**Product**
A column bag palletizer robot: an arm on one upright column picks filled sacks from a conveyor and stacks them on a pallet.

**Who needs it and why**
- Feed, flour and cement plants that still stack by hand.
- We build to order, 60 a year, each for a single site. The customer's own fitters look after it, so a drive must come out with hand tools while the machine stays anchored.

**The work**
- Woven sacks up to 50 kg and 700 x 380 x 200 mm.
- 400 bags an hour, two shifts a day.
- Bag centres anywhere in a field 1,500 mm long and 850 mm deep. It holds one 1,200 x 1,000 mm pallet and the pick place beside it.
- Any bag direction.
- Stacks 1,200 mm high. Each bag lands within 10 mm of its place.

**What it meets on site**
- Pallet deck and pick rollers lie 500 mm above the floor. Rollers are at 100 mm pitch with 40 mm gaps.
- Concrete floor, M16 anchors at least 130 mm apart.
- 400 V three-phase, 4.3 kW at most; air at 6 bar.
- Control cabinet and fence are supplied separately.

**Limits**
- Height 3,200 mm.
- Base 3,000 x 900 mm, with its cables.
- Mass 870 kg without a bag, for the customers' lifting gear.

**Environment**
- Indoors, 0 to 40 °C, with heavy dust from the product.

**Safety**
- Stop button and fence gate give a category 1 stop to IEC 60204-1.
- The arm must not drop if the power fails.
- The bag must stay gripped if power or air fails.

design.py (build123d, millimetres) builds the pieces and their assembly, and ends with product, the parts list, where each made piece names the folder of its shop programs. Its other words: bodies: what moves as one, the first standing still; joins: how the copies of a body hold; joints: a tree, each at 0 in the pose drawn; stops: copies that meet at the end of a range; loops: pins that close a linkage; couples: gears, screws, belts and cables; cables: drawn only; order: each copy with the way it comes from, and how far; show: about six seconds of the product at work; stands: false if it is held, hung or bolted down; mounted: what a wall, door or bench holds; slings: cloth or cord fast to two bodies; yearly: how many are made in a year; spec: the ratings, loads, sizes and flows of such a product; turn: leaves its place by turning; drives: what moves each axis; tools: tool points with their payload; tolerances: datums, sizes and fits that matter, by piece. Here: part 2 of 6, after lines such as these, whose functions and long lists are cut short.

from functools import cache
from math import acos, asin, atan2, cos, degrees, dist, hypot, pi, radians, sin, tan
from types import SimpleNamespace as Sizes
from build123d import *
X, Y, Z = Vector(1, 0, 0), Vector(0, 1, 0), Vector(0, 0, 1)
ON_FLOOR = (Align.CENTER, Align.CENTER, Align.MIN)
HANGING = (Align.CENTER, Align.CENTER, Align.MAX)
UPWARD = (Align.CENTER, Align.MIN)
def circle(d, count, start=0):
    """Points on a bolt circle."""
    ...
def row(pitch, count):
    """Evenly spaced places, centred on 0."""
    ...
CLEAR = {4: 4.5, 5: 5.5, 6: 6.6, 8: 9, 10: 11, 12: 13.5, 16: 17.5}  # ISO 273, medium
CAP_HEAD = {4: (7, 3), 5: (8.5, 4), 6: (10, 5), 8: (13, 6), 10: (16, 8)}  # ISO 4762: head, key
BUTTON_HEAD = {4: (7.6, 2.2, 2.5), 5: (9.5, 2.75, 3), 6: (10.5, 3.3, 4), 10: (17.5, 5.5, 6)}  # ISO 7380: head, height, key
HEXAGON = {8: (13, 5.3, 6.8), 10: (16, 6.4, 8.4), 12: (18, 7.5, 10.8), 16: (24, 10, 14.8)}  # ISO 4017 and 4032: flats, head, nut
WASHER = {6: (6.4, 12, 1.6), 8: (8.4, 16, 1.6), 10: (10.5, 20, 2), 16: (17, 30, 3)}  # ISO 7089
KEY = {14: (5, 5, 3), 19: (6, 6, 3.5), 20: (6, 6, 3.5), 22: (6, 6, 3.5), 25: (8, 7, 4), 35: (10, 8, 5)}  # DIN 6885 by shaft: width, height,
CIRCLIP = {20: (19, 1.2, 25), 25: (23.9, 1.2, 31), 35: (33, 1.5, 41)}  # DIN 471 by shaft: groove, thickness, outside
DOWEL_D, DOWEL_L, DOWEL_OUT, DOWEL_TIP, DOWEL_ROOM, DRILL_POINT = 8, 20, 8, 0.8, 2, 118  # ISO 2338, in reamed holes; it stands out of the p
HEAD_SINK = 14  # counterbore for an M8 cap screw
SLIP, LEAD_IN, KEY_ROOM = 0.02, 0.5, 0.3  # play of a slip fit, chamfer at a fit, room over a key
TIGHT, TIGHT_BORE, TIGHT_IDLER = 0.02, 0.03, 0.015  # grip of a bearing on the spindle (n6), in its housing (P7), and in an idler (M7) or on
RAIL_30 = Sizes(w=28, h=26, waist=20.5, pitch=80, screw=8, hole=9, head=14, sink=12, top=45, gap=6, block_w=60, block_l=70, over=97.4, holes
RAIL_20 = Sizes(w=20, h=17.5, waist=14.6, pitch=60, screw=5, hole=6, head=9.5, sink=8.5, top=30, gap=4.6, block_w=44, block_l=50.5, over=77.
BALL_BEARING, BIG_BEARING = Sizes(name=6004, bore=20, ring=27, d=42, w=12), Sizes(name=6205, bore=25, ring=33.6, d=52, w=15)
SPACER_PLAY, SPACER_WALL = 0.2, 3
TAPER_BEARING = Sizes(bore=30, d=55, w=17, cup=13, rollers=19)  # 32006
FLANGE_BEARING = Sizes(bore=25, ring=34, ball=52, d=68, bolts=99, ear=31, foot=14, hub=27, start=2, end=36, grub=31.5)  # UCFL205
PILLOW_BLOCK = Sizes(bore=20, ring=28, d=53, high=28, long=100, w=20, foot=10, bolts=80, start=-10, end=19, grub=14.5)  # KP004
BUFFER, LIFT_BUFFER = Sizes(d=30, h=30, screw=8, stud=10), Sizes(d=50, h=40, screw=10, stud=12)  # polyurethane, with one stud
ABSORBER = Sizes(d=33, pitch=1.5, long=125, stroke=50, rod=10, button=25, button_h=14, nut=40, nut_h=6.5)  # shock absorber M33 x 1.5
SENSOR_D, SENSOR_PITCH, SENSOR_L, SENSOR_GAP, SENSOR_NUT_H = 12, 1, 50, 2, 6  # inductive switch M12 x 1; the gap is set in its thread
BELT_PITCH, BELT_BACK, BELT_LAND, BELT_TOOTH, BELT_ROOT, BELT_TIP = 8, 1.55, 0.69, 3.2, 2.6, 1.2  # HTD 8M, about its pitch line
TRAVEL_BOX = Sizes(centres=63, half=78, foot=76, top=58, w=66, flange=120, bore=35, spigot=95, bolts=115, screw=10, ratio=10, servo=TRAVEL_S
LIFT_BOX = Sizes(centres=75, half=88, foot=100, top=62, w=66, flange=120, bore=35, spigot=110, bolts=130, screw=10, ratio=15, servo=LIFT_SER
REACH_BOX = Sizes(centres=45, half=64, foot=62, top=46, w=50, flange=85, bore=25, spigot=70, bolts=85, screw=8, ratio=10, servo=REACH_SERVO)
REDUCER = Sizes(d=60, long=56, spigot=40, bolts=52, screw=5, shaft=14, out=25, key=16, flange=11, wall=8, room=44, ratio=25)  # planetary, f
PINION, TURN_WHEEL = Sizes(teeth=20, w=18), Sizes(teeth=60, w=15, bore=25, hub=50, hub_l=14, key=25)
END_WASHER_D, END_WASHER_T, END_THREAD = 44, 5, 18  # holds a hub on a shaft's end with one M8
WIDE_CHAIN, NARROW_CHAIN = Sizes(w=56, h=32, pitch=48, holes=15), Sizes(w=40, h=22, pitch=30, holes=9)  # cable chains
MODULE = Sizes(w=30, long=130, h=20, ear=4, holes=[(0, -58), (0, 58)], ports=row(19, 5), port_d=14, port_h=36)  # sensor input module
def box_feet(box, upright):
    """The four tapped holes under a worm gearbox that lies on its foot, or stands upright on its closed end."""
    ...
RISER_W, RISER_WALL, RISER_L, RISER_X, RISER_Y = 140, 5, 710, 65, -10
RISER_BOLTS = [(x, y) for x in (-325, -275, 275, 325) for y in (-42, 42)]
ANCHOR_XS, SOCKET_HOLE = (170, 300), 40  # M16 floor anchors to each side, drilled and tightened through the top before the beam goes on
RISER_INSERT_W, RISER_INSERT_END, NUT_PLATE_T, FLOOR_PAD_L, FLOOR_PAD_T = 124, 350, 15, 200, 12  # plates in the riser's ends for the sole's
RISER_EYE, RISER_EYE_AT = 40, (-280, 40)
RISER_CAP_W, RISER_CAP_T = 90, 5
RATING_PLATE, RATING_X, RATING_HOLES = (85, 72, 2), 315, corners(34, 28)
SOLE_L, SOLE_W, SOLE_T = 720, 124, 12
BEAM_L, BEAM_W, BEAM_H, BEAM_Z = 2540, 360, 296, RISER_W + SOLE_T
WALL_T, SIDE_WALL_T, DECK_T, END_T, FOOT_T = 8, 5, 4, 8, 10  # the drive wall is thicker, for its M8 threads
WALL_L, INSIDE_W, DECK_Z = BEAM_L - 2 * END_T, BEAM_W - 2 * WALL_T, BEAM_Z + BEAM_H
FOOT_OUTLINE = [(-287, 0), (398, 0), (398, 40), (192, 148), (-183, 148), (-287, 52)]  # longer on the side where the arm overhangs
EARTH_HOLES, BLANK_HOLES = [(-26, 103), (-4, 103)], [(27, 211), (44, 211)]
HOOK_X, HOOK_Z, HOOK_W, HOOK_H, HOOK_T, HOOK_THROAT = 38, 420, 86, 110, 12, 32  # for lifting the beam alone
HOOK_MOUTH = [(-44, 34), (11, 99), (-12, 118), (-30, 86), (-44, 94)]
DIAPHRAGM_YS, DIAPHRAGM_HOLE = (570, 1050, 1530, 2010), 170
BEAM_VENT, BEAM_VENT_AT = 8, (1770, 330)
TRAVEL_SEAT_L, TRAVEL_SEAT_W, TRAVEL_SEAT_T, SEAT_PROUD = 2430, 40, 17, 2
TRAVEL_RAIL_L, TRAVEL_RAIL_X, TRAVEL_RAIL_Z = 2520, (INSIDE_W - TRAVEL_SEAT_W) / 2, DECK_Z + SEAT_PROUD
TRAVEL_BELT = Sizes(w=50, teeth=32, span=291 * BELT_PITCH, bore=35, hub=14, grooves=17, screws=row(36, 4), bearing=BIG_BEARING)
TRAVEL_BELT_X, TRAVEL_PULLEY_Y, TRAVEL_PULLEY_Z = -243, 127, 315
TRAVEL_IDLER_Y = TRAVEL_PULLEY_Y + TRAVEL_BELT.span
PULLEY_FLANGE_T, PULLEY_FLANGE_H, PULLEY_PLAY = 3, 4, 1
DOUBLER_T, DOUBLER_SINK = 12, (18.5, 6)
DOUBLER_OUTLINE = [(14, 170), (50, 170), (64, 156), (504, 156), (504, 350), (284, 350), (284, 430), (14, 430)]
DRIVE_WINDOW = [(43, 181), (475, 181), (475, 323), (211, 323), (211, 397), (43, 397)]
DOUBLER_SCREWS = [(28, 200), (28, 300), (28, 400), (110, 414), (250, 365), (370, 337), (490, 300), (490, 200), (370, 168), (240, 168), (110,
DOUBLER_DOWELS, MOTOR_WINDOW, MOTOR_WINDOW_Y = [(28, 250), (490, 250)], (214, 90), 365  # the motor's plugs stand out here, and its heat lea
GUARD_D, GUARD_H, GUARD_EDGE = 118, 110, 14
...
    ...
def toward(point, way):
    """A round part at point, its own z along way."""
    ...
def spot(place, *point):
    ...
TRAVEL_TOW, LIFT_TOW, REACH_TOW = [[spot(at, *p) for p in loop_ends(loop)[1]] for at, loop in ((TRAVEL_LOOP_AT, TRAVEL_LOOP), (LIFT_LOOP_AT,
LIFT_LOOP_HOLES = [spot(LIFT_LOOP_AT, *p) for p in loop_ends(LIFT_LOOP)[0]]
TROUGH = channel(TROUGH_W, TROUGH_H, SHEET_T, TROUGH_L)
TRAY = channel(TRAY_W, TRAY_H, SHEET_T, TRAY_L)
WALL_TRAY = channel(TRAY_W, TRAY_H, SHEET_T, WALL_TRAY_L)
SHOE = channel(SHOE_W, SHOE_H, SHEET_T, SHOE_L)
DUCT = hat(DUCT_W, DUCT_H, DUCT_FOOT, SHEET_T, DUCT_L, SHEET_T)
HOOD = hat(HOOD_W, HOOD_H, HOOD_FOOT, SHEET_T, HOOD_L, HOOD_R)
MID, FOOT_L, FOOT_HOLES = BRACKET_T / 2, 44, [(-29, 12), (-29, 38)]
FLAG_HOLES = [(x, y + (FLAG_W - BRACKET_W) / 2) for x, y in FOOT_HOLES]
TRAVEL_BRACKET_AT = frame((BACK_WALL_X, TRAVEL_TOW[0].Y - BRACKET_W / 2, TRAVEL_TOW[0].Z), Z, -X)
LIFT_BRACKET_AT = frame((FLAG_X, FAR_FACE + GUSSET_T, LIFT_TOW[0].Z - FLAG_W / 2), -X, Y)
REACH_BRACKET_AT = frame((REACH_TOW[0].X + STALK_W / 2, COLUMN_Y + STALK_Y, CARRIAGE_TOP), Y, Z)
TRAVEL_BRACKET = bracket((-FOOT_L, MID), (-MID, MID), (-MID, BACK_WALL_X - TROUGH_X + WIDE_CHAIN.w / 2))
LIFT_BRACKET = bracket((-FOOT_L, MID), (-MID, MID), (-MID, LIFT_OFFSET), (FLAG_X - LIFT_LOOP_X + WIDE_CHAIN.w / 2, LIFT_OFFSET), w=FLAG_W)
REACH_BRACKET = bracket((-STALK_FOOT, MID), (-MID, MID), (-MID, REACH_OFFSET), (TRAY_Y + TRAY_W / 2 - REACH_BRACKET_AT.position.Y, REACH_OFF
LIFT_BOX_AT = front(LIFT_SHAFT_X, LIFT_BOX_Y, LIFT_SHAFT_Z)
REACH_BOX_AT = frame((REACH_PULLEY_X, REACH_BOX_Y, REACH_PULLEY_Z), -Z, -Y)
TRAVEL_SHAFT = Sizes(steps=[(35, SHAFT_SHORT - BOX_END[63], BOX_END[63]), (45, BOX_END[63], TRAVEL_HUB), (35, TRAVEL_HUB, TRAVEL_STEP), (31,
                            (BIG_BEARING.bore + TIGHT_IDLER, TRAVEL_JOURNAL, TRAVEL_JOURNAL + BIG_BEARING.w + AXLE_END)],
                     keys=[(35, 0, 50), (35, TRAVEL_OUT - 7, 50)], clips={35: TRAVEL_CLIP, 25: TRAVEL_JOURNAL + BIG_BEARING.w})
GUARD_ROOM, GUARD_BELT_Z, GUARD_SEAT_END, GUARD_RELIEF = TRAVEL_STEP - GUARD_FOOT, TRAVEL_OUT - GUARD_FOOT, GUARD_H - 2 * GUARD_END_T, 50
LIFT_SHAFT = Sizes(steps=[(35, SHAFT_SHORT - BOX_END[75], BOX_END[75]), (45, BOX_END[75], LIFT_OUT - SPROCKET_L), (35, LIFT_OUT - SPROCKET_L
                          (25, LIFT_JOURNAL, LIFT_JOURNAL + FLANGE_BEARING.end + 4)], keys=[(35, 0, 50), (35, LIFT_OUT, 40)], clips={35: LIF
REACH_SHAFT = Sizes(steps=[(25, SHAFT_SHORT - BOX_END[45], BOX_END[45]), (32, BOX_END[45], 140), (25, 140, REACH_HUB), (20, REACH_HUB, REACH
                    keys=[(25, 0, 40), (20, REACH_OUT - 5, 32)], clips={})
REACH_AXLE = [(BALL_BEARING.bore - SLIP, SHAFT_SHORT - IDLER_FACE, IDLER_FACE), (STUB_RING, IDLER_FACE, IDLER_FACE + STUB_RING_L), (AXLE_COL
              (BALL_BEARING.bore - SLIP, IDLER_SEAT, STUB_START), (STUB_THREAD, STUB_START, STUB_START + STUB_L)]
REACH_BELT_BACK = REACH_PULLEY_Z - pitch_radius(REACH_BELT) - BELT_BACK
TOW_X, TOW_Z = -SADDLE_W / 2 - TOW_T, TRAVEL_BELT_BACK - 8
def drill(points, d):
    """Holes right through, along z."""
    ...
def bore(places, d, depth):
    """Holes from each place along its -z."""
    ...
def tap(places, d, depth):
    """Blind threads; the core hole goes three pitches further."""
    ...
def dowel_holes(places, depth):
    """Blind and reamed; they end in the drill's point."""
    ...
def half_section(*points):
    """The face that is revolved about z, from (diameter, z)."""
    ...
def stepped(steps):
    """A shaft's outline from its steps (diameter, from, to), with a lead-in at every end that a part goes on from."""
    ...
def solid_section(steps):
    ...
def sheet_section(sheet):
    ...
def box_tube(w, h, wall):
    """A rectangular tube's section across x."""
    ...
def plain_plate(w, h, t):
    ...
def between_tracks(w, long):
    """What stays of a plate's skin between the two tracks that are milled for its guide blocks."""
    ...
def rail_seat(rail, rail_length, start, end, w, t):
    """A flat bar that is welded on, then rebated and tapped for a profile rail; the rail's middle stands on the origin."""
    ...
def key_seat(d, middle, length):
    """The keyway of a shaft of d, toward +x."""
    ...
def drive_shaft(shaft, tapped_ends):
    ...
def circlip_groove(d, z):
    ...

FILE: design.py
def belt_clamp(belt):
    """Its rims lie on z = 0, against the plate that backs the belt."""
    long, w = clamp_size(belt)
    with BuildPart() as clamp:
        Box(long, w, CLAMP_T, align=HANGING)
        Box(long, belt.w + 2 * PULLEY_PLAY, BELT_BACK + BELT_LAND, align=HANGING, mode=Mode.SUBTRACT)
        with BuildSketch():
            with Locations(*[(x, 0) for x in row(BELT_PITCH, belt.grooves)]):
                RectangleRounded(CLAMP_GROOVE, belt.w + 2 * PULLEY_PLAY + 2, 2.5)
        extrude(amount=-BELT_BACK - BELT_LAND - BELT_TOOTH - 0.2, mode=Mode.SUBTRACT)
        drill(clamp_holes(belt), CLEAR[5])
    return clamp.part


def bearing_stand(height, top, screws, dowels):
    """Carries a flange bearing at its origin."""
    with BuildPart() as stand:
        with BuildSketch() as outline:
            with Locations((0, -height)):
                Rectangle(STAND_W, height + top, align=UPWARD)
            fillet(outline.vertices().group_by(Axis.Y)[-1], top - 1)
        extrude(amount=STAND_T)
        drill([(0, 0)], STAND_HOLE)
        drill([(x, 0) for x in row(FLANGE_BEARING.bolts, 2)], 12)
        tap([toward((x, -height, STAND_T / 2), -Y) for x in screws], 8, 20)
        dowel_holes([toward((x, -height, STAND_T / 2), -Y) for x in dowels], DOWEL_OUT)
    return stand.part


def tow_bracket(sheet, at, tow, way, foot_holes=FOOT_HOLES):
    with BuildPart() as part:
        extrude(sheet_section(sheet), sheet.length, Y)
        bore([Pos(x, y, BRACKET_T) for x, y in foot_holes], CLEAR[6], BRACKET_T)
        bore([at.inverse() * toward(p, way) for p in tow], 5, BRACKET_T)
    return part.part


# ================================================================ base
@cache
def make_riser():
    with BuildPart() as riser:
        extrude(box_tube(RISER_W, RISER_W, RISER_WALL), RISER_L / 2, both=True)
        bore([Pos(x, y, RISER_W / 2) for x, y in RISER_BOLTS], CLEAR[16], RISER_WALL)
        anchors = [s * x for s in (-1, 1) for x in ANCHOR_XS]
        bore([toward((x, 0, -RISER_W / 2), -Z) for x in anchors], CLEAR[16], RISER_WALL)
        bore([Pos(x, 0, RISER_W / 2) for x in anchors], SOCKET_HOLE, RISER_WALL)
        bore([toward((RISER_EYE_AT[0], -RISER_W / 2, RISER_EYE_AT[1]), -Y)], RISER_EYE, RISER_WALL)
        bore([toward((RATING_X - RISER_X + x, -RISER_W / 2, z), -Y) for x, z in RATING_HOLES], 4, RISER_WALL)
    return riser.part


@cache
def make_nut_plate():
    with BuildPart() as plate:
        with BuildSketch():
            with Locations((ANCHOR_XS[1], 0)):
                RectangleRounded(2 * (RISER_INSERT_END - ANCHOR_XS[1]), RISER_INSERT_W, 3)
                Circle(SOCKET_HOLE / 2, mode=Mode.SUBTRACT)
        extrude(amount=NUT_PLATE_T)
        drill([(x, y) for x, y in RISER_BOLTS if x > 0], 16)
    return plate.part


@cache
def make_floor_pad():
    with BuildPart() as pad:
        with BuildSketch():
            with Locations((RISER_INSERT_END - FLOOR_PAD_L / 2, 0)):
                RectangleRounded(FLOOR_PAD_L, RISER_INSERT_W, 3)
        extrude(amount=FLOOR_PAD_T)
        drill([(x, 0) for x in ANCHOR_XS], CLEAR[16])
    return pad.part


@cache
def make_riser_cap():
    return plain_plate(RISER_CAP_W, RISER_W - RISER_WALL, RISER_CAP_T)


@cache
def make_rating_plate():
    with BuildPart() as plate:
        with BuildSketch():
            RectangleRounded(*RATING_PLATE[:2], 3)
        extrude(amount=RATING_PLATE[2])
        drill(RATING_HOLES, CLEAR[4])
    return plate.part


@cache
def make_sole():
    with BuildPart() as sole:
        with BuildSketch():
            RectangleRounded(SOLE_L, SOLE_W, 3)
        extrude(amount=SOLE_T)
        drill(RISER_BOLTS, CLEAR[16])
    return sole.part


@cache
def make_foot():
    with BuildPart() as foot:
        with BuildSketch():
            Polygon(*FOOT_OUTLINE, align=None)
        extrude(amount=FOOT_T)
        drill(EARTH_HOLES, 8)
    return foot.part


@cache
def make_end_plate():
    with BuildPart() as plate:
        with BuildSketch():
            Rectangle(BEAM_W, BEAM_H, align=UPWARD)
        extrude(amount=END_T)
        drill(BLANK_HOLES, 6)
    return plate.part


@cache
def make_lifting_hook():
    with BuildPart() as hook:
        with BuildSketch():
            Rectangle(HOOK_W, HOOK_H, align=UPWARD)
            with Locations((0, HOOK_H)):
                Circle(HOOK_W / 2)
                Circle(HOOK_THROAT / 2, mode=Mode.SUBTRACT)
            Polygon(*HOOK_MOUTH, align=None, mode=Mode.SUBTRACT)
        extrude(amount=HOOK_T)
    return hook.part


@cache
def make_side_wall():
    with BuildPart() as wall:
        with BuildSketch():
            with Locations((BEAM_L / 2, BEAM_Z)):
                Rectangle(WALL_L, BEAM_H, align=UPWARD)
        extrude(amount=SIDE_WALL_T)
        drill([BEAM_VENT_AT], BEAM_VENT)
    return wall.part


def rounded(points, r):
    with BuildSketch() as outline:
        Polygon(*points, align=None)
        fillet(outline.vertices(), r)
    return outline.sketch


@cache
def make_drive_wall():
    with BuildPart() as wall:
        with BuildSketch():
            with Locations((BEAM_L / 2, BEAM_Z)):
                Rectangle(WALL_L, BEAM_H, align=UPWARD)
            add(rounded(DRIVE_WINDOW, 8), mode=Mode.SUBTRACT)
        extrude(amount=WALL_T)
        drill(DOUBLER_SCREWS + [(TRAVEL_IDLER_Y + y, TRAVEL_PULLEY_Z + z) for y, z in SLIDE_SCREWS], 8)
        drill(DOUBLER_DOWELS, DOWEL_D)
        drill([(INLET_Y + y, INLET_Z + z) for y, z in INLET.holes], 6)
    return wall.part


@cache
def make_beam_floor():
    return plain_plate(INSIDE_W, WALL_L, DECK_T)


@cache
def make_deck():
    with BuildPart() as deck:
        with BuildSketch():
            Rectangle(INSIDE_W, WALL_L)
            with Locations((-TRAVEL_RAIL_X, 0), (TRAVEL_RAIL_X, 0)):
                Rectangle(TRAVEL_SEAT_W, TRAVEL_SEAT_L, mode=Mode.SUBTRACT)
        extrude(amount=DECK_T)
    return deck.part


@cache
def make_diaphragm():
    high = BEAM_H - 2 * DECK_T
    with BuildPart() as plate:
        with BuildSketch():
            Rectangle(INSIDE_W, high, align=UPWARD)
            with Locations(*[(x, TRAVEL_RAIL_Z - TRAVEL_SEAT_T - BEAM_Z - DECK_T) for x in (-TRAVEL_RAIL_X, TRAVEL_RAIL_X)]):
                Rectangle(TRAVEL_SEAT_W, TRAVEL_SEAT_T, align=UPWARD, mode=Mode.SUBTRACT)
        extrude(amount=DECK_T)
        drill([(0, high / 2)], DIAPHRAGM_HOLE)
    return plate.part


@cache
def make_travel_seat():
    return rail_seat(RAIL_30, TRAVEL_SEAT_L, -TRAVEL_SEAT_L / 2, TRAVEL_SEAT_L / 2, TRAVEL_SEAT_W, TRAVEL_SEAT_T)


@cache
def make_doubler():
    """z = 0 is its outer face."""
    shaft = Pos(TRAVEL_PULLEY_Y, TRAVEL_PULLEY_Z)
    with BuildPart() as plate:
        with BuildSketch():
            add(rounded(DOUBLER_OUTLINE, 6))
            with Locations((MOTOR_WINDOW_Y, TRAVEL_PULLEY_Z - TRAVEL_BOX.centres)):
                RectangleRounded(*MOTOR_WINDOW, 6, mode=Mode.SUBTRACT)
        extrude(amount=DOUBLER_T)
        drill([shaft], TRAVEL_BOX.spigot)  # takes the spigot of the size 63 worm gearbox and the guard's pilot, so that both lie on one axis
        bolts = [shaft * toward((y, z, 0), -Z) for y, z in circle(TRAVEL_BOX.bolts, 4, 45)]
        drill(bolts, CLEAR[TRAVEL_BOX.screw])
        bore(bolts, *DOUBLER_SINK)
        drill([shaft * Pos(y, z) for y, z in GUARD_SCREWS], 8)
        drill(DOUBLER_SCREWS, CLEAR[8])
        drill(DOUBLER_DOWELS, DOWEL_D)
    return plate.part


@cache
def make_absorber_block():
    """The bore is the x axis. One block is welded to the beam by its deep side, the other to the doubler by its shallow side."""
    long, w, h = STOP_BLOCK
    with BuildPart() as block:
        with Locations((0, -BEAM_W / 2 - TRAVEL_STOP_X - w / 2, 0)):
            Box(long, w, h)
        bore([toward((long / 2, 0, 0), X)], STOP_BLOCK_HOLE, long)
    return block.part


@cache
def make_trough_bracket():
    """A C round the belt and its clamp; the origin is on the beam's wall."""
    high, web = TROUGH_Z - TROUGH_BRACKET_Z, TROUGH_BRACKET_WEB
    with BuildPart() as part:
        with BuildSketch() as outline:
            Polygon((0, 0), (0, web), (web - TROUGH_BRACKET_OUT, web), (web - TROUGH_BRACKET_OUT, high - web), (-TROUGH_BRACKET_GAP, high - web),
                    (-TROUGH_BRACKET_GAP, high), (-TROUGH_BRACKET_OUT, high), (-TROUGH_BRACKET_OUT, 0), align=None)
            fillet([v for group in outline.vertices().group_by(Axis.X)[:2] for v in group], 8)
        extrude(amount=TROUGH_BRACKET_T)
        tap([toward((TROUGH_X + BEAM_W / 2 + x, high, TROUGH_BRACKET_T / 2), Y) for x in (-WIDE_CHAIN.holes, WIDE_CHAIN.holes)], 5, 12)
        tap([toward((WALL_TRAY_X + BEAM_W / 2, web, TROUGH_BRACKET_T / 2), Y)], 5, 12)
    return part.part


@cache
def make_trough():
    with BuildPart() as trough:
        extrude(sheet_section(TROUGH), TROUGH_L, Y)
        drill([(x, y) for y in TROUGH_BRACKET_YS[:2] for x in (-WIDE_CHAIN.holes, WIDE_CHAIN.holes)], CLEAR[5])
    return trough.part


@cache
def make_far_trough():
    with BuildPart() as trough:
        extrude(sheet_section(TROUGH), TROUGH_L, Y)
        drill([(x, y - FAR_TROUGH_Y) for y in TROUGH_BRACKET_YS[2:] for x in (-WIDE_CHAIN.holes, WIDE_CHAIN.holes)], CLEAR[5])
        with Locations((-TROUGH_W / 2, INLET_Y - FAR_TROUGH_Y - 8, 4 * SHEET_T)):  # the cables come in here
            Box(4 * SHEET_T, TROUGH_NOTCH, TROUGH_H, align=ON_FLOOR, mode=Mode.SUBTRACT)
    return trough.part


@cache
def make_wall_tray():
    with BuildPart() as tray:
        extrude(sheet_section(WALL_TRAY), WALL_TRAY_L, Y)
        drill([(0, y - WALL_TRAY_START) for y in TROUGH_BRACKET_YS[:3]], CLEAR[5])
    return tray.part


def lug(w, long, t, hole_at, d):
    """A small plate that is welded on by its edge y = 0."""
    with BuildPart() as part:
        with BuildSketch() as outline:
            Rectangle(w, long, align=UPWARD)
            fillet(outline.vertices().group_by(Axis.Y)[-1], 6)
        extrude(amount=t)
        drill([(0, hole_at)], d)
    return part.part


@cache
def make_buffer_lug():
    return lug(LUG_W, LUG_L, LUG_T, LUG_HOLE, 8)


@cache
def make_cap_lug():
    with BuildPart() as part:
        add(lug(CAP_LUG_W, LUG_L, LUG_T, LUG_HOLE, CLEAR[10]))
        drill([(CAP_LUG_DOWEL, LUG_HOLE)], DOWEL_D)
    return part.part


@cache
def make_jack_lug():
    return lug(JACK_LUG[1], JACK_LUG[0], JACK_LUG[2], SLIDE_T / 2, CLEAR[8])


@cache
def make_sensor_tab():
    return lug(TAB_W, TAB_L, TAB_T, TAB_HOLE, SENSOR_D)


@cache
def make_travel_shaft():
    return drive_shaft(TRAVEL_SHAFT, 1)


@cache
def make_end_washer():
    with BuildPart() as washer:
        revolve(solid_section([(END_WASHER_D, 0, END_WASHER_T)]), Axis.Z)
        drill([(0, 0)], CLEAR[8])
    return washer.part


@cache
def make_pulley_guard():
    """Its flange lies on z = 0. The 6205 slides in its seat; the gearbox holds the shaft endwise."""
    seat, c, floor = BIG_BEARING.d, LEAD_IN, GUARD_H - GUARD_END_T
    outside = stepped([(TRAVEL_BOX.spigot - SLIP, -GUARD_PILOT_H, 0), (GUARD_FLANGE, 0, GUARD_FLANGE_T), (GUARD_D, GUARD_FLANGE_T, GUARD_H)])[:-2] + [(GUARD_D, GUARD_H), (0, GUARD_H)]
    inside = [(0, floor), (GUARD_RELIEF, floor), (GUARD_RELIEF, GUARD_SEAT_END), (seat, GUARD_SEAT_END), (seat, GUARD_ROOM + 2 * c), (seat + 4 * c, GUARD_ROOM),
              (GUARD_BORE, GUARD_ROOM), (GUARD_BORE, c - GUARD_PILOT_H), (GUARD_BORE + 2 * c, -GUARD_PILOT_H)]
    with BuildPart() as guard:
        revolve(half_section(*outside, *inside), Axis.Z)
        fillet(guard.edges().sort_by(Axis.Z)[-1], GUARD_EDGE)
        with BuildSketch(Plane.YZ):  # the belt's way out
            with Locations((0, GUARD_BELT_Z - c)):
                RectangleRounded(*GUARD_WINDOW, GUARD_WINDOW_R)
        extrude(amount=-GUARD_D, mode=Mode.SUBTRACT)
        drill(GUARD_SCREWS, CLEAR[8])
    return guard.part


@cache
def make_idler_slide():
    with BuildPart() as slide:
        with BuildSketch():
            RectangleRounded(SLIDE_L, SLIDE_W, 8)
            with Locations(*SLIDE_SCREWS):
                SlotCenterToCenter(SLIDE_SLOT, CLEAR[10], mode=Mode.SUBTRACT)
        extrude(amount=SLIDE_T)
        drill([(0, 0)], AXLE_SPIGOT)
        tap([toward((-SLIDE_L / 2, 0, SLIDE_T / 2), -X)], 8, 25)
    return slide.part


@cache
def make_travel_axle():
    """Its collar stands on z = 0, on the slide."""
    middle, half, journal = -TRAVEL_BELT_X - BEAM_W / 2 - SLIDE_T, pulley_width(TRAVEL_BELT) / 2, BIG_BEARING.bore
    start, end = middle - half, middle + half
    with BuildPart() as axle:
        revolve(solid_section([(AXLE_SPIGOT - SLIP, 2 - SLIDE_T, 0), (AXLE_COLLAR, 0, start - 2), (AXLE_RING, start - 2, start), (journal - SLIP, start, end + AXLE_END)]), Axis.Z)
        circlip_groove(journal, end)
    return axle.part


def spacer(shaft, long):
    with BuildPart() as part:
        revolve(solid_section([(shaft + 2 * SPACER_WALL, 0, long)]), Axis.Z)
        drill([(0, 0)], shaft + SPACER_PLAY)
    return part.part


@cache
def make_travel_spacer():
    return spacer(BIG_BEARING.bore, pulley_width(TRAVEL_BELT) - 2 * BIG_BEARING.w)


# ================================================================ column
@cache
def make_saddle():
    with BuildPart() as saddle:
        with BuildSketch():
            RectangleRounded(SADDLE_W, SADDLE_L, 8)
        extrude(amount=SADDLE_T)
        between_tracks(SADDLE_W, SADDLE_L)
        drill(block_holes(RAIL_30, TRAVEL_BLOCKS) + SADDLE_DRAINS, CLEAR[8])
        drill(LIFT_BUFFERS, LIFT_BUFFER.screw)
        drill(SADDLE_DATUMS, DOWEL_D)
        drill(SADDLE_PLUGS, 6)
        tap([toward((-SADDLE_W / 2, y, SADDLE_T / 2), -X) for y in TOW_SCREWS], 10, 24)
    return saddle.part


@cache
def make_tow_plate():
    with BuildPart() as plate:
        with BuildSketch() as outline:
            Rectangle(TOW_L, COLUMN_Z - TOW_Z, align=UPWARD)
            with Locations((0, COLUMN_Z - TOW_Z - TOW_HEAD[1] + 4)):
                Rectangle(*TOW_HEAD, align=UPWARD)
            fillet(outline.vertices().group_by(Axis.Y)[1], 15)
        extrude(amount=TOW_T)
        drill([(y, SADDLE_Z + SADDLE_T / 2 - TOW_Z) for y in TOW_SCREWS], CLEAR[10])
    return plate.part


@cache
def make_striker():
    """Its ends meet the shock absorbers, and its face works the travel switches."""
    return plain_plate(TOW_L, *STRIKER)


@cache
def make_tow_shelf():
    with BuildPart() as shelf:
        with BuildSketch():
            Rectangle(clamp_size(TRAVEL_BELT)[0], 2 * (TOW_X - TRAVEL_BELT_X))
        extrude(amount=TOW_SHELF_T)
        drill(clamp_holes(TRAVEL_BELT), 5)
    return shelf.part


@cache
def make_travel_clamp():
    return belt_clamp(TRAVEL_BELT)


@cache
def make_column_near_wall():
    return plain_plate(COLUMN_FRONT - COLUMN_BACK, COLUMN_H, COLUMN_T)


@cache
def make_column_far_wall():
    with BuildPart() as wall:
        with BuildSketch():
            with Locations(((COLUMN_FRONT + COLUMN_BACK) / 2, COLUMN_Z)):
                Rectangle(COLUMN_FRONT - COLUMN_BACK, COLUMN_H, align=UPWARD)
        extrude(amount=COLUMN_T)
        drill([(DUCT_X + x, z + y) for z in DUCT_ZS for x, y in DUCT_SCREWS] + [(p.X, p.Z) for p in LIFT_LOOP_HOLES], 5)
        drill([(COLUMN_MODULE[0] + x, COLUMN_MODULE[1] + z) for x, z in MODULE.holes], 4)
        drill(COLUMN_BONDS, 6)
    return wall.part

@cache
def make_column_back_wall():
    window = Pos(GREASE_WINDOW_AT[0], GREASE_WINDOW_AT[1] - COLUMN_Z)
    with BuildPart() as wall:
        with BuildSketch():
            Rectangle(COLUMN_IN, COLUMN_H, align=UPWARD)
            with Locations(window):
                RectangleRounded(*WINDOW, 8, mode=Mode.SUBTRACT)
        extrude(amount=COLUMN_T)
        drill([(p.Y - COLUMN_Y, p.Z - COLUMN_Z) for p in [spot(TRAVEL_BRACKET_AT, x, y) for x, y in FOOT_HOLES]], 6)
        drill([window * Pos(y, z) for y, z in WINDOW_SCREWS], 5)
        drill([(y, z - COLUMN_Z) for y, z in PARKING_HOLES], PARKING_D)
        drill([(0, COLUMN_H / 2 + z) for z, _ in rail_holes(RAIL_30, LIFT_RAIL_L)], CLEAR[8])
    return wall.part


@cache
def make_column_front_wall():
    with BuildPart() as wall:
        with BuildSketch():
            Rectangle(COLUMN_IN, COLUMN_H, align=UPWARD)
            with Locations((0, RETURN_Z - COLUMN_Z)):
                RectangleRounded(*RETURN_WINDOW, 8, mode=Mode.SUBTRACT)
            with Locations((0, WEIGHT_ANCHOR_Z - COLUMN_Z)):
                RectangleRounded(*WINDOW, 8, mode=Mode.SUBTRACT)
        extrude(amount=COLUMN_T)
        drill([(y, RETURN_Z - COLUMN_Z + z) for y, z in RETURN_SCREWS], 6)
        drill([(y, WEIGHT_ANCHOR_Z - COLUMN_Z + z) for y, z in WINDOW_SCREWS], 5)
        drill([(y, z - COLUMN_Z) for y, z in PARKING_HOLES], PARKING_D)
        drill([(y, COLUMN_H / 2 + z) for y in row(2 * LIFT_RAIL_Y, 2) for z, _ in rail_holes(RAIL_30, LIFT_RAIL_L)], CLEAR[8])  # the taps run out here
    return wall.part


@cache
def make_window_cover():
    with BuildPart() as cover:
        with BuildSketch():
            RectangleRounded(*WINDOW_COVER, 8)
        extrude(amount=SHEET_T)
        drill(WINDOW_SCREWS, CLEAR[5])
    return cover.part


@cache
def make_lift_seat():
    return rail_seat(RAIL_30, LIFT_RAIL_L, -LIFT_RAIL_L / 2 - 4, LIFT_RAIL_L / 2 + 4, LIFT_SEAT_W, LIFT_SEAT_T)


@cache
def make_cap():
    with BuildPart() as cap:
        with BuildSketch():
            with Locations(((CAP_BACK + CAP_FRONT) / 2, 0)):
                RectangleRounded(CAP_FRONT - CAP_BACK, CAP_L, 4)
            with Locations((LIFT_SHAFT_X, 0)):
                RectangleRounded(*CAP_SLOT, 8, mode=Mode.SUBTRACT)
        extrude(amount=CAP_T)
        drill([(x, s * (COLUMN_W / 2 + LUG_HOLE)) for x in CAP_LUG_XS for s in (-1, 1)], 10)
        drill([(p.X, p.Y - COLUMN_Y) for p in [spot(LIFT_BOX_AT, *q) for q in box_feet(LIFT_BOX, False)]], CLEAR[LIFT_BOX.screw])
        drill([(LIFT_SHAFT_X + x, LIFT_STAND_Y + STAND_T / 2 - COLUMN_Y) for x in LIFT_STAND_SCREWS], CLEAR[8])
        drill([(LIFT_SHAFT_X + x, HOOD_Y + y - COLUMN_Y) for x, y in HOOD_SCREWS], 5)
        drill(LIFT_BUFFERS, LIFT_BUFFER.screw)
        drill(CAP_DOWELS + LIFT_DRIVE_DOWELS, DOWEL_D)
        drill([(DUCT_X + COLUMNS[0], COLUMN_W / 2 + DUCT_H / 2)], HOSE_HOLE)
    return cap.part


@cache
def make_lift_shaft():
    return drive_shaft(LIFT_SHAFT, 1)


@cache
def make_lift_stand():
    return bearing_stand(LIFT_BOX.foot, STAND_W / 2, LIFT_STAND_SCREWS, LIFT_STAND_DOWELS)


@cache
def make_sprocket_hood():
    with BuildPart() as hood:
        extrude(sheet_section(HOOD), HOOD_L, Y)
        drill(HOOD_SCREWS, CLEAR[5])
    return hood.part


@cache
def make_cable_duct():
    with BuildPart() as duct:
        extrude(sheet_section(DUCT), DUCT_L, Y)
        drill(DUCT_SCREWS, CLEAR[5])
    return duct.part


@cache
def make_return_plate():
    with BuildPart() as plate:
        with BuildSketch():
            RectangleRounded(*RETURN_PLATE[:2], 8)
            with Locations((-CHAIN_Y, 0), (CHAIN_Y, 0)):
                RectangleRounded(*RETURN_WAY, 5, mode=Mode.SUBTRACT)
            with Locations(*RETURN_SCREWS):  # it slides down to tighten the chains
                SlotCenterToCenter(RETURN_SLOT, CLEAR[6], rotation=90, mode=Mode.SUBTRACT)
        extrude(amount=RETURN_PLATE[2])
    return plate.part


@cache
def make_return_web():
    with BuildPart() as web:
        with BuildSketch():
            Rectangle(FRONT_WALL_X - LIFT_SHAFT_X, RETURN_WEB_H, align=(Align.MIN, Align.CENTER))
            Circle(RETURN_WEB_H / 2)
        extrude(amount=RETURN_WEB_T)
        drill([(0, 0)], BALL_BEARING.bore)
    return web.part


@cache
def make_return_axle():
    end = RETURN_WEB_T / 2 + RETURN_RING
    with BuildPart() as axle:
        revolve(solid_section([(BALL_BEARING.bore - SLIP, -end - AXLE_END, end + AXLE_END)]), Axis.Z)
        circlip_groove(BALL_BEARING.bore, end)
        circlip_groove(BALL_BEARING.bore, -end - CIRCLIP[BALL_BEARING.bore][1] - 0.1)
    return axle.part


@cache
def make_chain_anchor():
    with BuildPart() as anchor:
        Box(ANCHOR_W, ANCHOR_H, ANCHOR_T, align=HANGING)
        with BuildSketch():
            Rectangle(ANCHOR_W, ANCHOR_H)
            Rectangle(ANCHOR_RIB, ANCHOR_H, mode=Mode.SUBTRACT)
            with Locations(*ANCHOR_TEETH):
                Rectangle(*ANCHOR_TOOTH, mode=Mode.SUBTRACT)
        extrude(amount=-ANCHOR_DEEP, mode=Mode.SUBTRACT)
        drill(ANCHOR_SCREWS, CLEAR[8])
        bore([toward((y, z, -ANCHOR_T), -Z) for y, z in ANCHOR_SCREWS], HEAD_SINK, ANCHOR_SINK)
        tap([toward((y, z, -ANCHOR_T), -Z) for y, z in ANCHOR_MOUNTS], 8, ANCHOR_THREAD)
        dowel_holes([toward((y, z, -ANCHOR_T), -Z) for y, z in ANCHOR_DOWELS], DOWEL_OUT)
    return anchor.part


def keeper(t, d):
    with BuildPart() as plate:
        with BuildSketch():
            RectangleRounded(ANCHOR_W, ANCHOR_H, 3)
        extrude(amount=t)
        drill(ANCHOR_SCREWS, d)
    return plate.part


@cache
def make_chain_keeper():
    return keeper(KEEPER_T, CLEAR[8])


@cache
def make_tapped_keeper():
    """For the arm's anchor, which is clamped to the chains in the open before the arm goes on."""
    return keeper(TAPPED_KEEPER_T, 8)


@cache
def make_weight_cheek():
    with BuildPart() as cheek:
        with BuildSketch():
            with Locations(((WEIGHT_BACK + WEIGHT_FRONT) / 2, 0)):
                RectangleRounded(WEIGHT_FRONT - WEIGHT_BACK, WEIGHT_H, 8)
        extrude(amount=WEIGHT_CHEEK_T)
        drill(WEIGHT_RODS, CLEAR[16])
        tap([toward(((WEIGHT_BACK + WEIGHT_FRONT) / 2, s * WEIGHT_H / 2, WEIGHT_CHEEK_T / 2), Y * s) for s in (-1, 1)], WEIGHT_EYE, WEIGHT_EYE_THREAD)
    return cheek.part


@cache
def make_weight_core():
    """Its back edge lies on the guide blocks, and the chain anchor on its front edge."""
    with BuildPart() as core:
        with BuildSketch():
            with Locations(((WEIGHT_CORE_BACK + WEIGHT_CORE_X) / 2, 0)):
                Rectangle(WEIGHT_CORE_X - WEIGHT_CORE_BACK, WEIGHT_H)
        extrude(amount=WEIGHT_CORE_T)
        drill(WEIGHT_RODS, CLEAR[16])
        screws = [CORE_FACE * Pos(y, z) for y, z in block_holes(RAIL_30, WEIGHT_BLOCKS)]
        drill(screws, CLEAR[8])
        bore(screws, HEAD_SINK, WEIGHT_SINK)
        tap([CORE_ANCHOR_SEAT * Pos(y, z) for y, z in ANCHOR_SCREWS], 8, ANCHOR_THREAD)
        dowel_holes([CORE_ANCHOR_SEAT * Pos(y, z) for y, z in ANCHOR_DOWELS], DOWEL_L - DOWEL_OUT)
    return core.part


@cache
def make_travel_tow_bracket():
    return tow_bracket(TRAVEL_BRACKET, TRAVEL_BRACKET_AT, TRAVEL_TOW, Z)


# ================================================================ arm
@cache
def make_lift_plate():
    with BuildPart() as plate:
        with BuildSketch():
            Rectangle(COLUMN_W, LIFT_PLATE_H)
        extrude(amount=LIFT_PLATE_T)
        between_tracks(COLUMN_W, LIFT_PLATE_H)
        drill(block_holes(RAIL_30, LIFT_BLOCKS), CLEAR[8])
        drill([(y, LIFT_ANCHOR_Z - LIFT_PLATE_Z + z) for y, z in ANCHOR_MOUNTS], CLEAR[8])
        drill(LIFT_DATUMS + [(y, LIFT_ANCHOR_Z - LIFT_PLATE_Z + z) for y, z in ANCHOR_DOWELS], DOWEL_D)
    return plate.part


@cache
def make_buffer_bar():
    return plain_plate(*BUFFER_BAR)


def gusset(fittings):
    with BuildPart() as plate:
        with BuildSketch():
            Polygon(*GUSSET_OUTLINE, align=None)
        extrude(amount=GUSSET_T)
        if fittings:
            drill([(p.X - LIFT_PLATE_X, p.Z - ARM_Z) for p in [spot(LIFT_BRACKET_AT, x, y) for x, y in FLAG_HOLES]], 6)
            drill([(ARM_MODULE[0] - LIFT_PLATE_X + x, ARM_MODULE[1] - ARM_Z + z) for x, z in MODULE.holes], 4)
            drill([(x - LIFT_PLATE_X, z - ARM_Z) for x, z in ARM_BONDS], 6)
    return plate.part


@cache
def make_near_gusset():
    return gusset(False)


@cache
def make_far_gusset():
    return gusset(True)


@cache
def make_arm_rib():
    """It hangs from the corner between lift plate and tube, which is clipped for their weld."""
    with BuildPart() as rib:
        with BuildSketch():
            Polygon((0, -RIB_SNIPE), (0, -RIB_H), (RIB_TOE, -RIB_H), (RIB_DEEP, 0), (RIB_SNIPE, 0), align=None)
        extrude(amount=GUSSET_T)
    return rib.part


@cache
def make_arm_tube():
    with BuildPart() as tube:
        extrude(box_tube(TUBE_W, TUBE_H, TUBE_WALL), ARM_END - ARM_ROOT)
        bore([Pos(REACH_RAIL_X - ARM_ROOT + x, 0, TUBE_H / 2) for x, _ in rail_holes(RAIL_20, REACH_RAIL_L)], CLEAR[5], TUBE_WALL)  # the taps run out here
    return tube.part


@cache
def make_arm_tip_plate():
    """Its upright backs the idler bracket and carries the buffer."""
    with BuildPart() as plate:
        with BuildSketch() as outline:
            Rectangle(COLUMN_W, TUBE_H, align=UPWARD)
            with Locations((IDLER_REAR - TUBE_Y + UPRIGHT_W / 2, 0)):
                Rectangle(UPRIGHT_W, REACH_PULLEY_Z + IDLER_LOBE - ARM_Z, align=UPWARD)
            fillet(outline.vertices().group_by(Axis.Y)[-1].sort_by(Axis.X)[-1], UPRIGHT_R)
        extrude(amount=TIP_T)
        drill([(REACH_STOP_Y, REACH_STOP_Z - ARM_Z)], 8)
    return plate.part


@cache
def make_drive_shelf():
    with BuildPart() as shelf:
        with BuildSketch():
            with Locations(((ARM_ROOT + SHELF_END) / 2, 0)):
                Rectangle(SHELF_END - ARM_ROOT, COLUMN_W)
        extrude(amount=SHELF_T)
        drill([(p.X, p.Y - COLUMN_Y) for p in [spot(REACH_BOX_AT, *q) for q in box_feet(REACH_BOX, True)]], CLEAR[REACH_BOX.screw])
        drill([(REACH_PULLEY_X + x, REACH_STAND_Y + STAND_T / 2 - COLUMN_Y) for x in REACH_STAND_SCREWS], CLEAR[8])
        drill(REACH_DRIVE_DOWELS, DOWEL_D)
    return shelf.part


@cache
def make_reach_seat():
    return rail_seat(RAIL_20, REACH_RAIL_L, ARM_ROOT - REACH_RAIL_X, REACH_RAIL_L / 2 + 4, REACH_SEAT_W, REACH_SEAT_T)


@cache
def make_idler_bracket():
    with BuildPart() as plate:
        with BuildSketch():
            Polygon(*IDLER_BRACKET_OUTLINE, align=None)
            Circle(IDLER_LOBE)
            RectangleRounded(*IDLER_SLOT, 5, mode=Mode.SUBTRACT)
        extrude(amount=IDLER_BRACKET_T)
        bore([toward((IDLER_BACK, 0, IDLER_BRACKET_T / 2), X)], CLEAR[6], IDLER_BACK)
    return plate.part


@cache
def make_reach_axle():
    """z = 0 is the belt's middle."""
    with BuildPart() as axle:
        revolve(solid_section(REACH_AXLE), Axis.Z)
        tap([toward((0, 0, REACH_AXLE[0][1]), -Z)], IDLER_BOLT, IDLER_BOLT_THREAD)
        bore([toward((BALL_BEARING.bore / 2, 0, TENSION_AT), X)], 6, BALL_BEARING.bore)
    return axle.part


@cache
def make_reach_spacer():
    return spacer(BALL_BEARING.bore, pulley_width(REACH_BELT) - 2 * BALL_BEARING.w)


@cache
def make_idler_cap():
    """Its boss lies on z = 0, on the bearing's inner ring."""
    with BuildPart() as cap:
        revolve(solid_section([(STUB_RING, 0, STUB_RING_L), (IDLER_CAP_D, STUB_RING_L, STUB_RING_L + IDLER_CAP_T)]), Axis.Z)
        drill([(0, 0)], CLEAR[IDLER_BOLT])
    return cap.part


@cache
def make_reach_shaft():
    return drive_shaft(REACH_SHAFT, 2)


@cache
def make_reach_stand():
    return bearing_stand(REACH_BOX.half, STAND_TOP, REACH_STAND_SCREWS, REACH_STAND_DOWELS)


@cache
def make_tray_post():
    out, low = TRAY_Y + TRAY_W / 2 - FAR_FACE, ARM_Z + 10 - TRAY_Z
    with BuildPart() as post:
        with BuildSketch():
            Polygon((0, 0), (0, low), (POST_FOOT, low), (POST_FOOT, -out), (out, -POST_FOOT), (out, 0), align=None)
        extrude(amount=POST_T)
        tap([toward((TRAY_Y - FAR_FACE + y, 0, POST_T / 2), Y) for y in (-NARROW_CHAIN.holes, NARROW_CHAIN.holes)], 5, 12)
    return post.part


@cache
def make_arm_tray():
    with BuildPart() as tray:
        extrude(sheet_section(TRAY), TRAY_L, Y)
        drill([(y, x - TRAY_START) for x in POST_XS for y in (-NARROW_CHAIN.holes, NARROW_CHAIN.holes)], CLEAR[5])
    return tray.part


@cache
def make_lift_tow_bracket():
    return tow_bracket(LIFT_BRACKET, LIFT_BRACKET_AT, LIFT_TOW, Y, FLAG_HOLES)


# ================================================================ carriage
@cache
def make_carriage_plate():
    with BuildPart() as plate:
        with BuildSketch() as outline:
            Rectangle(CARRIAGE_L, CARRIAGE_MIDDLE_W)
            with Locations((0, -CARRIAGE_LIP / 2)):
                Rectangle(CARRIAGE_SIDE_L, CARRIAGE_W + CARRIAGE_LIP)
            fillet(outline.vertices(), CARRIAGE_R)
        extrude(amount=CARRIAGE_T)
        drill([(0, 0)], HOUSING_D)
        drill(block_holes(RAIL_20, REACH_BLOCKS), CLEAR[5])
        drill(FLANGE_SCREWS, 8)
        drill([(x, REACH_BELT_Y - COLUMN_Y + y) for x, y in clamp_holes(REACH_BELT)] + GEAR_CASE_SCREWS, 5)
        drill([(p.X - TURN_X, p.Y - COLUMN_Y) for p in [spot(REACH_BRACKET_AT, x, y) for x, y in STALK_HOLES]] + [CARRIAGE_BOND], 6)
        drill([HOSE_AT], HOSE_HOLE)
        drill(CARRIAGE_DATUMS + GEAR_CASE_DOWELS, DOWEL_D)
        drill([TURN_HOME], TURN_FLAG)
    return plate.part


@cache
def make_gear_case():
    """z = 0 is its top, on which the reducer stands; it is open toward +z."""
    centres, (big, small) = [(0, 0), (-GEAR_CENTRES, 0)], [d / 2 for d in GEAR_CASE_DS]
    lean = asin((big - small) / GEAR_CENTRES)
    with BuildPart() as case:
        with BuildSketch():
            for centre, r in zip(centres, (big, small)):
                with Locations(centre):
                    Circle(r)
            Polygon(*[(x - r * sin(lean), s * r * cos(lean)) for x, r, s in ((0, big, -1), (0, big, 1), (-GEAR_CENTRES, small, 1), (-GEAR_CENTRES, small, -1))], align=None)
        extrude(amount=GEAR_CASE_H)
        fillet(case.edges().group_by(Axis.Z)[0], GEAR_CASE_EDGE)
        for (x, y), room, hole in zip(centres, GEAR_ROOMS, (GREASE_PLUG.hole, REDUCER.spigot)):
            bore([Pos(x, y, GEAR_CASE_H)], room, GEAR_CASE_H - GEAR_CASE_LID)
            drill([(x, y)], hole)
        drill(GEAR_CASE_SCREWS + [(x - GEAR_CENTRES, y) for x, y in REDUCER_SCREWS], CLEAR[5])
        drill(GEAR_CASE_DOWELS, DOWEL_D)
    return case.part


@cache
def make_clamp_pad():
    with BuildPart() as pad:
        Box(*clamp_size(REACH_BELT), REACH_BELT_BACK - CARRIAGE_TOP, align=ON_FLOOR)
        drill(clamp_holes(REACH_BELT), CLEAR[5])
        bore([toward((x, y + TUBE_Y, 0), -Z) for x, y in block_holes(RAIL_20, REACH_BLOCKS) if y < 0 and abs(x) < clamp_size(REACH_BELT)[0] / 2], *PAD_RELIEF)
    return pad.part


@cache
def make_reach_clamp():
    return belt_clamp(REACH_BELT)


@cache
def make_reach_tow_bracket():
    return tow_bracket(REACH_BRACKET, REACH_BRACKET_AT, [p - Z * SHEET_T for p in REACH_TOW], Z, STALK_HOLES)


@cache
def make_chain_shoe():
    """The cables leave over its nose, at y = 0."""
    with BuildPart() as shoe:
        extrude(sheet_section(SHOE), SHOE_L, Y)
        with BuildSketch(Plane.YZ) as cheek:
            Polygon((0, 0), (SHOE_L, 0), (SHOE_L, SHOE_H), (SHOE_NOSE[0], SHOE_H), (0, SHOE_NOSE[1]), align=None)
            fillet([v for group in cheek.vertices().group_by(Axis.Y)[1:] for v in group], SHOE_R)
        extrude(amount=SHOE_W, both=True, mode=Mode.INTERSECT)
        drill([(x, SHOE_HOLES_AT) for x in (-NARROW_CHAIN.holes, NARROW_CHAIN.holes)], CLEAR[5])
    return shoe.part


@cache
def make_spindle_housing():
    """z = 0 is the gripper's top, as for the spindle."""
    low, top, b, seat, c = FLANGE_T + HOUSING_GAP, CARRIAGE_Z - HEAD_TOP, TAPER_BEARING, TAPER_BEARING.d - TIGHT_BORE, LEAD_IN
    outside = stepped([(HOUSING_D, low, top - FLANGE_T), (FLANGE_D, top - FLANGE_T, top), (HOUSING_D - HOUSING_PLAY, top, top + HOUSING_PILOT_H)])
    upper = [(SEAL_D + 2 * c, top + HOUSING_PILOT_H), (SEAL_D, top + HOUSING_PILOT_H - c), (SEAL_D, UPPER_BEARING + b.w), (b.d + 2 * c, UPPER_BEARING + b.w), (seat, UPPER_BEARING + b.w - c), (seat, UPPER_BEARING)]
    lower = [(seat, LOWER_BEARING + b.w), (seat, low + SEAL_W + c), (b.d + 2 * c, low + SEAL_W), (SEAL_D, low + SEAL_W), (SEAL_D, low + c), (SEAL_D + 2 * c, low)]
    with BuildPart() as housing:
        revolve(half_section(*outside, *upper, (HOUSING_WAIST, UPPER_BEARING), (HOUSING_WAIST, LOWER_BEARING + b.w), *lower), Axis.Z)
        drill(FLANGE_SCREWS, CLEAR[8])
    return housing.part

@cache
def make_spindle():
    seat_end = UPPER_BEARING + TAPER_BEARING.w - 3
    steps = [(FLANGE_SPIGOT - SLIP, -FLANGE_SPIGOT_H, 0), (FLANGE_D, 0, FLANGE_T), (SEAL_BORE, FLANGE_T, LOWER_BEARING), (TAPER_BEARING.bore + TIGHT, LOWER_BEARING, seat_end),
             (TAPER_BEARING.bore, seat_end, WHEEL_SEAT), (TURN_WHEEL.bore - SLIP, WHEEL_SEAT, SPINDLE_H)]
    with BuildPart() as spindle:
        revolve(solid_section(steps), Axis.Z)
        key_seat(*SPINDLE_KEY)
        tap([Pos(0, 0, SPINDLE_H)], 8, END_THREAD)
        drill(FLANGE_SCREWS, 8)
    return spindle.part


# ================================================================ gripper
@cache
def make_frame_tube():
    with BuildPart() as tube:
        extrude(box_tube(FRAME_TUBE, FRAME_TUBE, FRAME_WALL), FRAME_L / 2 - FRAME_END_T, both=True)
        bolts = [(s * JAW_X + x, 0) for s in (-1, 1) for x in row(PILLOW_BLOCK.bolts, 2)]
        drill(bolts, CLEAR[8])
        bore([Pos(x, y, FRAME_TUBE / 2) for x, y in bolts], SLEEVE_HOLE, FRAME_WALL)
        bore([toward((0, FRAME_TUBE / 2, 0), Y)], FRAME_VENT, FRAME_WALL)
    return tube.part


@cache
def make_frame_end():
    return plain_plate(FRAME_W, FRAME_TUBE, FRAME_END_T)


@cache
def make_head_plate():
    with BuildPart() as plate:
        with BuildSketch():
            RectangleRounded(HEAD_L, FRAME_W - 20, 8)
        extrude(amount=HEAD_T)
        drill([(0, 0)], FLANGE_SPIGOT)
        drill(FLANGE_SCREWS, CLEAR[8])
        drill([HEAD_BUSH], HOSE_HOLE)
        drill([(VALVE_X + x, -y) for x, y in VALVE.holes], 4)
        drill([(-VALVE_X, 0), TURN_HOME], SENSOR_D)
    return plate.part


def eye(foot):
    """A plate from an eye at the origin to the two ends of its welded edge."""
    with BuildPart() as part:
        with BuildSketch():
            Circle(LEVER_R)
            touch = []
            for (x, y), turn in zip(foot, (-1, 1)):
                angle = atan2(y, x) + turn * acos(LEVER_R / hypot(x, y))
                touch.append((LEVER_R * cos(angle), LEVER_R * sin(angle)))
            Polygon(touch[0], *foot, touch[1], align=None)
        extrude(amount=LEVER_T)
        drill([(0, 0)], BUSH_D)
    return part.part


@cache
def make_cylinder_lug():
    return eye([(PIVOT_TOP / 2, FRAME_TOP - PIVOT[1]), (-PIVOT_TOP / 2, FRAME_TOP - PIVOT[1])])


@cache
def make_jaw_lever():
    return eye([(-LEVER_PIN[0] - JAW_T / 2, z - LEVER_PIN[1]) for z in LEVER_FOOT])


@cache
def make_tie_lug():
    """On the right jaw's plate, below its shaft."""
    return eye([(JAW_X - JAW_T / 2 - TIE_ENDS[0].X, JAW_Z + z - TIE_ENDS[0].Z) for z in TIE_FOOT])


@cache
def make_tie_crank():
    """It stands on the left jaw's shaft."""
    w, rise = TIE_SEAT
    with BuildPart() as crank:
        add(eye([(x, rise - TIE_R) for x in row(w, 2)]))
        drill([(0, -TIE_R)], JAW_SHAFT_D)
    return crank.part


@cache
def make_jaw_shaft():
    shoulder, end, journal = FRAME_Y + PILLOW_BLOCK.start, FRAME_Y + PILLOW_BLOCK.end + 1, PILLOW_BLOCK.bore - SLIP
    with BuildPart() as shaft:
        revolve(solid_section([(journal, -end, -shoulder), (JAW_SHAFT_D, -shoulder, shoulder), (journal, shoulder, end)]), Axis.Z)
        with Locations((JAW_FLAT, 0, 0)):  # the jaw plate is welded to this flat
            Box(JAW_SHAFT_D, JAW_SHAFT_D, JAW_FLAT_L, align=(Align.MIN, Align.CENTER, Align.CENTER), mode=Mode.SUBTRACT)
    return shaft.part


@cache
def make_jaw_plate():
    half = [(JAW_NECK / 2, -JAW_FLAT), *JAW_SHOULDER, (JAW_W / 2, -JAW_H)]
    with BuildPart() as plate:
        with BuildSketch() as outline:
            Polygon(*[(-y, z) for y, z in half], *half[::-1], align=None)
            fillet(outline.vertices().filter_by_position(Axis.Y, 1 - JAW_H, -JAW_FLAT - 1), 20)
        extrude(amount=JAW_T)
        drill([(0, JAW_HOLE_Z)], JAW_HOLE)
    return plate.part


@cache
def make_finger_bar():
    with BuildPart() as bar:
        Box(JAW_W, FINGER_BAR_W, FINGER_BAR_T, align=HANGING)
        drill([(y, 0) for y in FINGER_YS], FINGER_HOLE)
    return bar.part


@cache
def make_finger():
    """From its threaded end at the origin down, and in under the bag along -x."""
    with BuildPart() as finger:
        with BuildLine() as path:
            FilletPolyline((0, 0, 0), (0, 0, -FINGER_DROP), (-FINGER_REACH, 0, -FINGER_DROP), radius=FINGER_R)
        with BuildSketch():
            Circle(FINGER_D / 2)
        sweep(path=path.line)
        chamfer([edge for end in finger.faces().filter_by(GeomType.PLANE) for edge in end.edges()], FINGER_TIP)
    return finger.part


# ================================================================ bought parts
def hexagon(flats, z, height, mode=Mode.ADD):
    extrude(Pos(0, 0, z) * Face(Wire.make_polygon(circle(flats / cos(pi / 6), 6))), height, Z, mode=mode)


def shank(d, length):
    revolve(half_section((0, 0), (0, -length), (d - 1.2, -length), (d, 0.6 - length), (d, 0)), Axis.Z)


@cache
def cap_screw(d, length):
    head, key = CAP_HEAD[d]
    with BuildPart() as screw:
        shank(d, length)
        revolve(half_section((0, 0), (head, 0), (head, 0.9 * d), (0.9 * head, d), (0, d)), Axis.Z)
        hexagon(key, 0.45 * d, d, Mode.SUBTRACT)
    return screw.part


@cache
def button_screw(d, length):
    head, high, key = BUTTON_HEAD[d]
    with BuildPart() as screw:
        shank(d, length)
        revolve(half_section((0, 0), (head, 0), (head, 0.15 * high), (0.9 * head, 0.4 * high), (0.45 * head, high), (0, high)), Axis.Z)
        hexagon(key, 0.4 * high, high, Mode.SUBTRACT)
    return screw.part


@cache
def hex_bolt(d, length):
    with BuildPart() as bolt:
        shank(d, length)
        hexagon(HEXAGON[d][0], 0, HEXAGON[d][1])
    return bolt.part


@cache
def set_screw(d, length):
    with BuildPart() as screw:
        shank(d, length)
        hexagon(d / 2, -length / 2, length, Mode.SUBTRACT)
    return screw.part


@cache
def nut(d, height=None):
    with BuildPart() as part:
        hexagon(HEXAGON[d][0], 0, height or HEXAGON[d][2])
        drill([(0, 0)], d)
    return part.part


@cache
def locking_nut(d):
    flats, _, high = HEXAGON[d]
    with BuildPart() as part:
        hexagon(flats, 0, high)
        revolve(half_section((0, high), (0.94 * flats, high), (0.8 * flats, high + 0.3 * d), (0, high + 0.3 * d)), Axis.Z)
        drill([(0, 0)], d)
    return part.part


@cache
def ring(inside, outside, height, start=0):
    with BuildPart() as part:
        revolve(half_section((inside, start), (outside, start), (outside, start + height), (inside, start + height)), Axis.Z)
    return part.part


def washer(d):
    return ring(*WASHER[d])


@cache
def threaded_rod(d, length):
    with BuildPart() as rod:
        shank(d, length)
    return rod.part


@cache
def circlip(d):
    groove, t, outside = CIRCLIP[d]
    with BuildPart() as clip:
        add(ring(groove, outside, t))
        Box(0.15 * d, outside, t, align=(Align.CENTER, Align.MAX, Align.MIN), mode=Mode.SUBTRACT)
    return clip.part


@cache
def parallel_key(d, length):
    with BuildPart() as key:
        with BuildSketch():
            SlotOverall(length, KEY[d][0])
        extrude(amount=KEY[d][1])
    return key.part


def buffer(size):
    with BuildPart() as part:
        Cylinder(size.d / 2, size.h, align=ON_FLOOR)
        fillet(part.edges().sort_by(Axis.Z)[-1], size.d / 10)
        shank(size.screw, size.stud)
    return part.part


def absorber_body():
    """z = 0 is the face of the button on its rod."""
    a, nose = ABSORBER, -ABSORBER.button_h - ABSORBER.stroke
    with BuildPart() as body:
        revolve(solid_section([(a.d, nose - a.long, nose)]), Axis.Z)
        bore([Pos(0, 0, nose)], a.rod, 2 * a.stroke)
    return body.part


def absorber_rod():
    a = ABSORBER
    with BuildPart() as rod:
        revolve(solid_section([(a.rod, -a.button_h - 1.8 * a.stroke, -a.button_h), (a.button, -a.button_h, 0)]), Axis.Z)
    return rod.part
